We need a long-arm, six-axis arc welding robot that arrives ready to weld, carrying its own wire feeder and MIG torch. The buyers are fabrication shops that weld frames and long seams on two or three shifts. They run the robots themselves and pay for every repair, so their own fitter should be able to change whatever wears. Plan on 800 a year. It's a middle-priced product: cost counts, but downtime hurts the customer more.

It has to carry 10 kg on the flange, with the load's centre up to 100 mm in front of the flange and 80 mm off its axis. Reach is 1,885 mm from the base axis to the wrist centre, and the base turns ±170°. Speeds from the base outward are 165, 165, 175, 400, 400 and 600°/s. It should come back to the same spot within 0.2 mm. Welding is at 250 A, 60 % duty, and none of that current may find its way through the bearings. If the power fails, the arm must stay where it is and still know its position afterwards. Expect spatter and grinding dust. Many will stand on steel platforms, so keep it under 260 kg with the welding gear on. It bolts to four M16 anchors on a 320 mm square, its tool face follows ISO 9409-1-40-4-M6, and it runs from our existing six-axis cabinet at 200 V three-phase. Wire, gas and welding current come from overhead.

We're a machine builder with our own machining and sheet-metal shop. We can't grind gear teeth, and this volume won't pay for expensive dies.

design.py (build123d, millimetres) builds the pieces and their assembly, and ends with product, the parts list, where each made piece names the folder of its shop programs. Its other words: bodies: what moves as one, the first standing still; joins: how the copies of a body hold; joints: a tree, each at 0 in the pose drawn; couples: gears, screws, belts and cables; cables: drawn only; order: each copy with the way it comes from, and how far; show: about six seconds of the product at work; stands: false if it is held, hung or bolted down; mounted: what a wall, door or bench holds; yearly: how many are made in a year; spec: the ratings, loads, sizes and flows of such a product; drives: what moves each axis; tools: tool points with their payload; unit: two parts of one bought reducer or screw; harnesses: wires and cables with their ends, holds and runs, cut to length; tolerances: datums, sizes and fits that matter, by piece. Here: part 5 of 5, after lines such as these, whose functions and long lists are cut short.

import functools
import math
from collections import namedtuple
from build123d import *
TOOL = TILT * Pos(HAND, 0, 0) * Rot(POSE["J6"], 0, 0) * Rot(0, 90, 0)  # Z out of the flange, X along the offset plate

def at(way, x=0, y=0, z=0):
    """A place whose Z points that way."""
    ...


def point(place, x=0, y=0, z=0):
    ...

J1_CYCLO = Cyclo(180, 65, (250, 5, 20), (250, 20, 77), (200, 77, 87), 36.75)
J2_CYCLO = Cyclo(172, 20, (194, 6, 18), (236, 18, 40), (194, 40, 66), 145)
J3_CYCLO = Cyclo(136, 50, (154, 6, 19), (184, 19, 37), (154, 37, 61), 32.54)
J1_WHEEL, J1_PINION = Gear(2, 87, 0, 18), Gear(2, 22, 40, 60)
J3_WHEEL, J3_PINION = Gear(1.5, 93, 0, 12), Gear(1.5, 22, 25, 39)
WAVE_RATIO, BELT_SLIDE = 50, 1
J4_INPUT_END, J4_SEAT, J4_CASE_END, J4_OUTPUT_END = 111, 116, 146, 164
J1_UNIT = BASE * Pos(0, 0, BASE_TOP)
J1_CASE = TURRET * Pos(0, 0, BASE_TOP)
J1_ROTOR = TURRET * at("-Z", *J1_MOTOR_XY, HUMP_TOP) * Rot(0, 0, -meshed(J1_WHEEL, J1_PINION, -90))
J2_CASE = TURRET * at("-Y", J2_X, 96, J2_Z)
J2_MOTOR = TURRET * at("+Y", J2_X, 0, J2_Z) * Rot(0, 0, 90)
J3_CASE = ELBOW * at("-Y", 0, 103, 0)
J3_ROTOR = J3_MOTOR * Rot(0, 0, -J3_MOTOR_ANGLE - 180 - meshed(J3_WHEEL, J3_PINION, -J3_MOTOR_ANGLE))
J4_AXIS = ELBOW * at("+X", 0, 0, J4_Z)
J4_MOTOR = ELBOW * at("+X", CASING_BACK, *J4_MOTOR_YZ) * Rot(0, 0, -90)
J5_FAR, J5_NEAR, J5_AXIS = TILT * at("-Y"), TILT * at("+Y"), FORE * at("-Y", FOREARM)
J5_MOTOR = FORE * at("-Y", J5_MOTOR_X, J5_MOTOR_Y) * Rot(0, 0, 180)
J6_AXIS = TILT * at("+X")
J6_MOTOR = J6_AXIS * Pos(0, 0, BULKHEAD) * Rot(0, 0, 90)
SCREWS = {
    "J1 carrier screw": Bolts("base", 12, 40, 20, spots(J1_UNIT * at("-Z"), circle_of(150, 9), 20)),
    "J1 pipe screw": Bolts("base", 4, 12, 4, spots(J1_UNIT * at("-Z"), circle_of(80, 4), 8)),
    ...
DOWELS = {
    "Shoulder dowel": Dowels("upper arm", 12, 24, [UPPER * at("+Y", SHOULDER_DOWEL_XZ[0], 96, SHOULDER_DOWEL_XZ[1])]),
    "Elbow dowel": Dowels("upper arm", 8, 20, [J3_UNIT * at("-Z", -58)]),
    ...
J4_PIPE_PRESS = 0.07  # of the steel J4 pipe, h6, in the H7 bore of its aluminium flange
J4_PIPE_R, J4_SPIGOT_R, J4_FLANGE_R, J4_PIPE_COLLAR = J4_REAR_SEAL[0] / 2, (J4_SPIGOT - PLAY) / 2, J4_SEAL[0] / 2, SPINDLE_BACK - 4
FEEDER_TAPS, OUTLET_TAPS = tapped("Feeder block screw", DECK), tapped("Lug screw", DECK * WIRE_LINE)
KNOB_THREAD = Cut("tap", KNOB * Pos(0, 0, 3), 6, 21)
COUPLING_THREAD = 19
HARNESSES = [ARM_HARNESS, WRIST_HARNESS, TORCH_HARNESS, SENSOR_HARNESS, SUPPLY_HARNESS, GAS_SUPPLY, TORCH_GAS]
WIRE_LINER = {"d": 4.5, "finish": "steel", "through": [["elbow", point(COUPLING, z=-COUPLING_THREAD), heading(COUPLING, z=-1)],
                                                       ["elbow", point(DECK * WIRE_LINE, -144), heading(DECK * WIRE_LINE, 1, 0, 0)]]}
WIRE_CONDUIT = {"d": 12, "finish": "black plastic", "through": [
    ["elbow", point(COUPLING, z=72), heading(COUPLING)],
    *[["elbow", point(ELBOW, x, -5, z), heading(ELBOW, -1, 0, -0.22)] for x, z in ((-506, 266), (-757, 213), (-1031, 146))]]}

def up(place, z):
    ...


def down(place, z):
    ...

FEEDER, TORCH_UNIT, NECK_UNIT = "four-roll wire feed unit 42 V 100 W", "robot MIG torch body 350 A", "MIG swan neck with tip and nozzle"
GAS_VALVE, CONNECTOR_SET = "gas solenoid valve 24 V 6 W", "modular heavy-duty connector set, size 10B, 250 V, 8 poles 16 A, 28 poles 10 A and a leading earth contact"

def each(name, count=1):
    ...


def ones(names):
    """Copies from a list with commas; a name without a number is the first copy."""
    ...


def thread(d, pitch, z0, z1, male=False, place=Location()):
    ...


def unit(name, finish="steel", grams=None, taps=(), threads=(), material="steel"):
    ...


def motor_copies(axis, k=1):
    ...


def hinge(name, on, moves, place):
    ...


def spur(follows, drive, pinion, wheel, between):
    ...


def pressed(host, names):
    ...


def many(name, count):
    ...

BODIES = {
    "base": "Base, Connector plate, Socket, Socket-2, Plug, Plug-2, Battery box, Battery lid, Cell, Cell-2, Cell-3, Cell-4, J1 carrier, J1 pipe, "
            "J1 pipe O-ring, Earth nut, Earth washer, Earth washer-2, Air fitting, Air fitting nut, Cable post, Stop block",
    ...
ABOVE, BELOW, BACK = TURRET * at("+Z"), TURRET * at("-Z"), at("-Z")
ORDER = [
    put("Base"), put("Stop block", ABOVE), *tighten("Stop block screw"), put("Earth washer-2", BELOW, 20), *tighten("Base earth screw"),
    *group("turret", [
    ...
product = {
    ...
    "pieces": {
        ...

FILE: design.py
        "Feed roll": unit(FEEDER, "steel", 80), "Pressure arm": unit(FEEDER, "aluminium", 330, [KNOB_THREAD], material="aluminium"),
        "Pressure knob": unit(FEEDER, "black plastic", 70, threads=[thread(6, 1, 0, -14, True)], material="PA6"),
        "Feeder outlet": unit(FEEDER, "brass", 750, OUTLET_TAPS, [thread(33, 2, 4, 18, True, at("+X"))], material="brass"),
        "Weld lug": unit("tubular cable lug 70 mm2 M10", "copper", 35, material="copper"),
        "Gas valve": unit(GAS_VALVE, "brass", 220, material="brass"), "Valve coil": unit(GAS_VALVE, "light grey plastic", 130, material="PA6"),
        "Conduit coupling": unit("wire conduit quick coupling M12", "brass", threads=[thread(12, 1.75, 0, -COUPLING_THREAD, True)], material="brass"),
    },
    "bodies": {body: ones(names) + [copy for name, fasteners in (SCREWS | DOWELS).items() if fasteners.body == body for copy in each(name, len(fasteners.spots))]
               for body, names in BODIES.items()},
    # Dowels (m6) and lip seals have their oversize as sold, and the centre gears their bearing fits; they are drawn at nominal size
    "joins": [
        *pressed("Turret", "J1 pipe seal"), *pressed("J1 centre gear", "J1 gear bearing inner"),
        *pressed("Upper arm", "Core plug, Core plug-2, Core plug-3"), *pressed("J3 centre gear", "J3 gear bearing inner"),
        *pressed("J2 carrier", "Shoulder dowel"), *pressed("J3 carrier", "Elbow dowel"),
        *pressed("Elbow casing", "J3 pipe seal, J4 rear seal, Front cover dowel, Front cover dowel-2"),
        *pressed("Front cover", "J4 output seal"), *pressed("J4 output flange", "J4 pipe"),
        *pressed("Forearm", "J5 output seal, J5 output seal-2, J5 bearing outer, J5 bearing outer-2, Tube dowel, Tube dowel-2"),
        *pressed("J5 cap", "J5 shaft bearing outer"), *pressed("J5 hub", "J5 pilot bearing outer, " + many("J5 hub dowel", 3)),
        *pressed("Tool flange", "Tool dowel"), *pressed("Insulator", many("Plate dowel", 2)), *pressed("Torch holder", "Sleeve pin"),
        *pressed("Collision sensor", many("Sensor dowel", 2) + ", " + many("Holder dowel", 2)),
        *[[sleeve, pin, "glue"] for sleeve, pin in zip(each("Buffer", 4), each("Buffer pin", 4))],
        *pressed("Weld lug", "Lug sleeve"),  # shrunk on
        ["Torch holder-1", "Torch sleeve-1", "clamp"], ["Torch sleeve-1", "Torch body-1", "clamp"],
    ],
    "joints": [
        hinge("J1", "base", "turret", up(J1_UNIT, 45)), hinge("J2", "turret", "upper arm", down(J2_CASE, 35)), hinge("J3", "upper arm", "elbow", down(J3_CASE, 35)),
        hinge("J4", "elbow", "forearm", up(J4_AXIS, 135)), hinge("J5", "forearm", "wrist", J5_NEAR), hinge("J6", "wrist", "flange", up(J6_AXIS, 66)),
        *[hinge(name, on, name, place) for name, on, place in (
            ("J1 centre gear", "turret", up(J1_CASE, 100)), ("J1 rotor", "turret", J1_ROTOR * BACK), ("J2 rotor", "turret", J2_MOTOR),
            ("J3 centre gear", "elbow", down(J3_CASE, 70)), ("J3 rotor", "elbow", J3_ROTOR), ("J4 input", "elbow", up(J4_AXIS, 120)),
            ("J4 rotor", "elbow", J4_MOTOR), ("J5 input", "forearm", down(J5_AXIS, 77)), ("J5 rotor", "forearm", J5_MOTOR * BACK), ("J6 rotor", "wrist", J6_MOTOR))],
    ],
    # Whole ratios: J1 145.3, J2 145, J3 137.6, J4 75, J5 75, J6 50
    "couples": [
        {"follows": "J1 centre gear", "drive": "J1", "ratio": -J1_CYCLO.ratio, "between": ones("J1 centre gear, J1 carrier"), "unit": True},
        spur("J1 rotor", "J1 centre gear", J1_PINION, J1_WHEEL, "J1 pinion, J1 wheel"),
        {"follows": "J2 rotor", "drive": "J2", "ratio": J2_CYCLO.ratio, "between": ones("J2 input gear, J2 carrier"), "unit": True},
        {"follows": "J3 centre gear", "drive": "J3", "ratio": -J3_CYCLO.ratio, "between": ones("J3 centre gear, J3 carrier"), "unit": True},
        spur("J3 rotor", "J3 centre gear", J3_PINION, J3_WHEEL, "J3 pinion, J3 wheel"),
        {"follows": "J4 input", "drive": "J4", "ratio": WAVE_RATIO, "between": ones("J4 wave generator, J4 output"), "unit": True},
        {"follows": "J4 rotor", "drive": "J4 input", "between": ones("Motor pulley, J4 pulley"), "belt": "J4 belt-1"},
        {"follows": "J5 input", "drive": "J5", "ratio": -WAVE_RATIO, "between": ones("J5 wave generator, J5 flexspline"), "unit": True},
        {"follows": "J5 rotor", "drive": "J5 input", "between": ones("Motor pulley-2, J5 pulley"), "belt": "J5 belt-1"},
        {"follows": "J6 rotor", "drive": "J6", "ratio": -WAVE_RATIO, "between": ones("J6 wave generator, J6 flexspline"), "unit": True},
    ],
    "drives": [{"joint": joint, "by": motor_copies(*motor)[:2], "rated": rated, "peak": peak, "speed": speed, "brake": True} for joint, motor, rated, peak, speed in (
        ("J1", ("Main", 1), 980, 2450, 165), ("J2", ("Main", 2), 1078, 2695, 165), ("J3", ("J3", 1), 410, 1025, 175),
        ("J4", ("J4", 1), 68, 140, 400), ("J5", ("J5", 1), 34, 68, 400), ("J6", ("J6", 1), 14, 40, 600))],
    "tools": [{"on": "Tool flange-1", "at": point(TOOL), "payload_kg": 10}],
    "tolerances": {"J4 output flange": {"features": [{"at": [J4_PIPE_R, 0, J4_OUTPUT_END], "size": "H7"}]},
                   "J4 pipe": {"features": [{"at": [J4_PIPE_R + J4_PIPE_PRESS / 2, 0, J4_OUTPUT_END], "size": "h6"}]}},
    "harnesses": HARNESSES,
    "cables": [WIRE_CONDUIT, WIRE_LINER],
    "order": ORDER,
    "show": [
        {"move": {"J1": 30, "J2": -26, "J3": 4, "J4": -20, "J5": 10}, "seconds": 0.8},
        {"move": {"J1": 75, "J2": -12, "J3": 22, "J4": -30, "J5": -12, "J6": 30}, "seconds": 0.8},
        {"move": {"J1": 62, "J2": -2, "J3": 6, "J4": -12, "J5": -4, "J6": 10}, "seconds": 1.2, "steady": True},
        {"move": {"J1": -10, "J2": -34, "J3": -4, "J4": 14, "J5": -30, "J6": -10}, "seconds": 0.9},
        {"move": {"J1": -95, "J2": 8, "J3": -12, "J4": 10, "J5": 4, "J6": 25}, "seconds": 0.9},
        {"move": {"J1": -82, "J2": -4, "J3": 8, "J4": -8, "J5": -4, "J6": 5}, "seconds": 1.2, "steady": True},
        {"move": {"J1": 0, "J2": 0, "J3": 0, "J4": 0, "J5": 0, "J6": 0}, "seconds": 1},
    ],
    "stands": False, "mounted": ["Base-1"],
    "spec": {"grams": 232000},
}
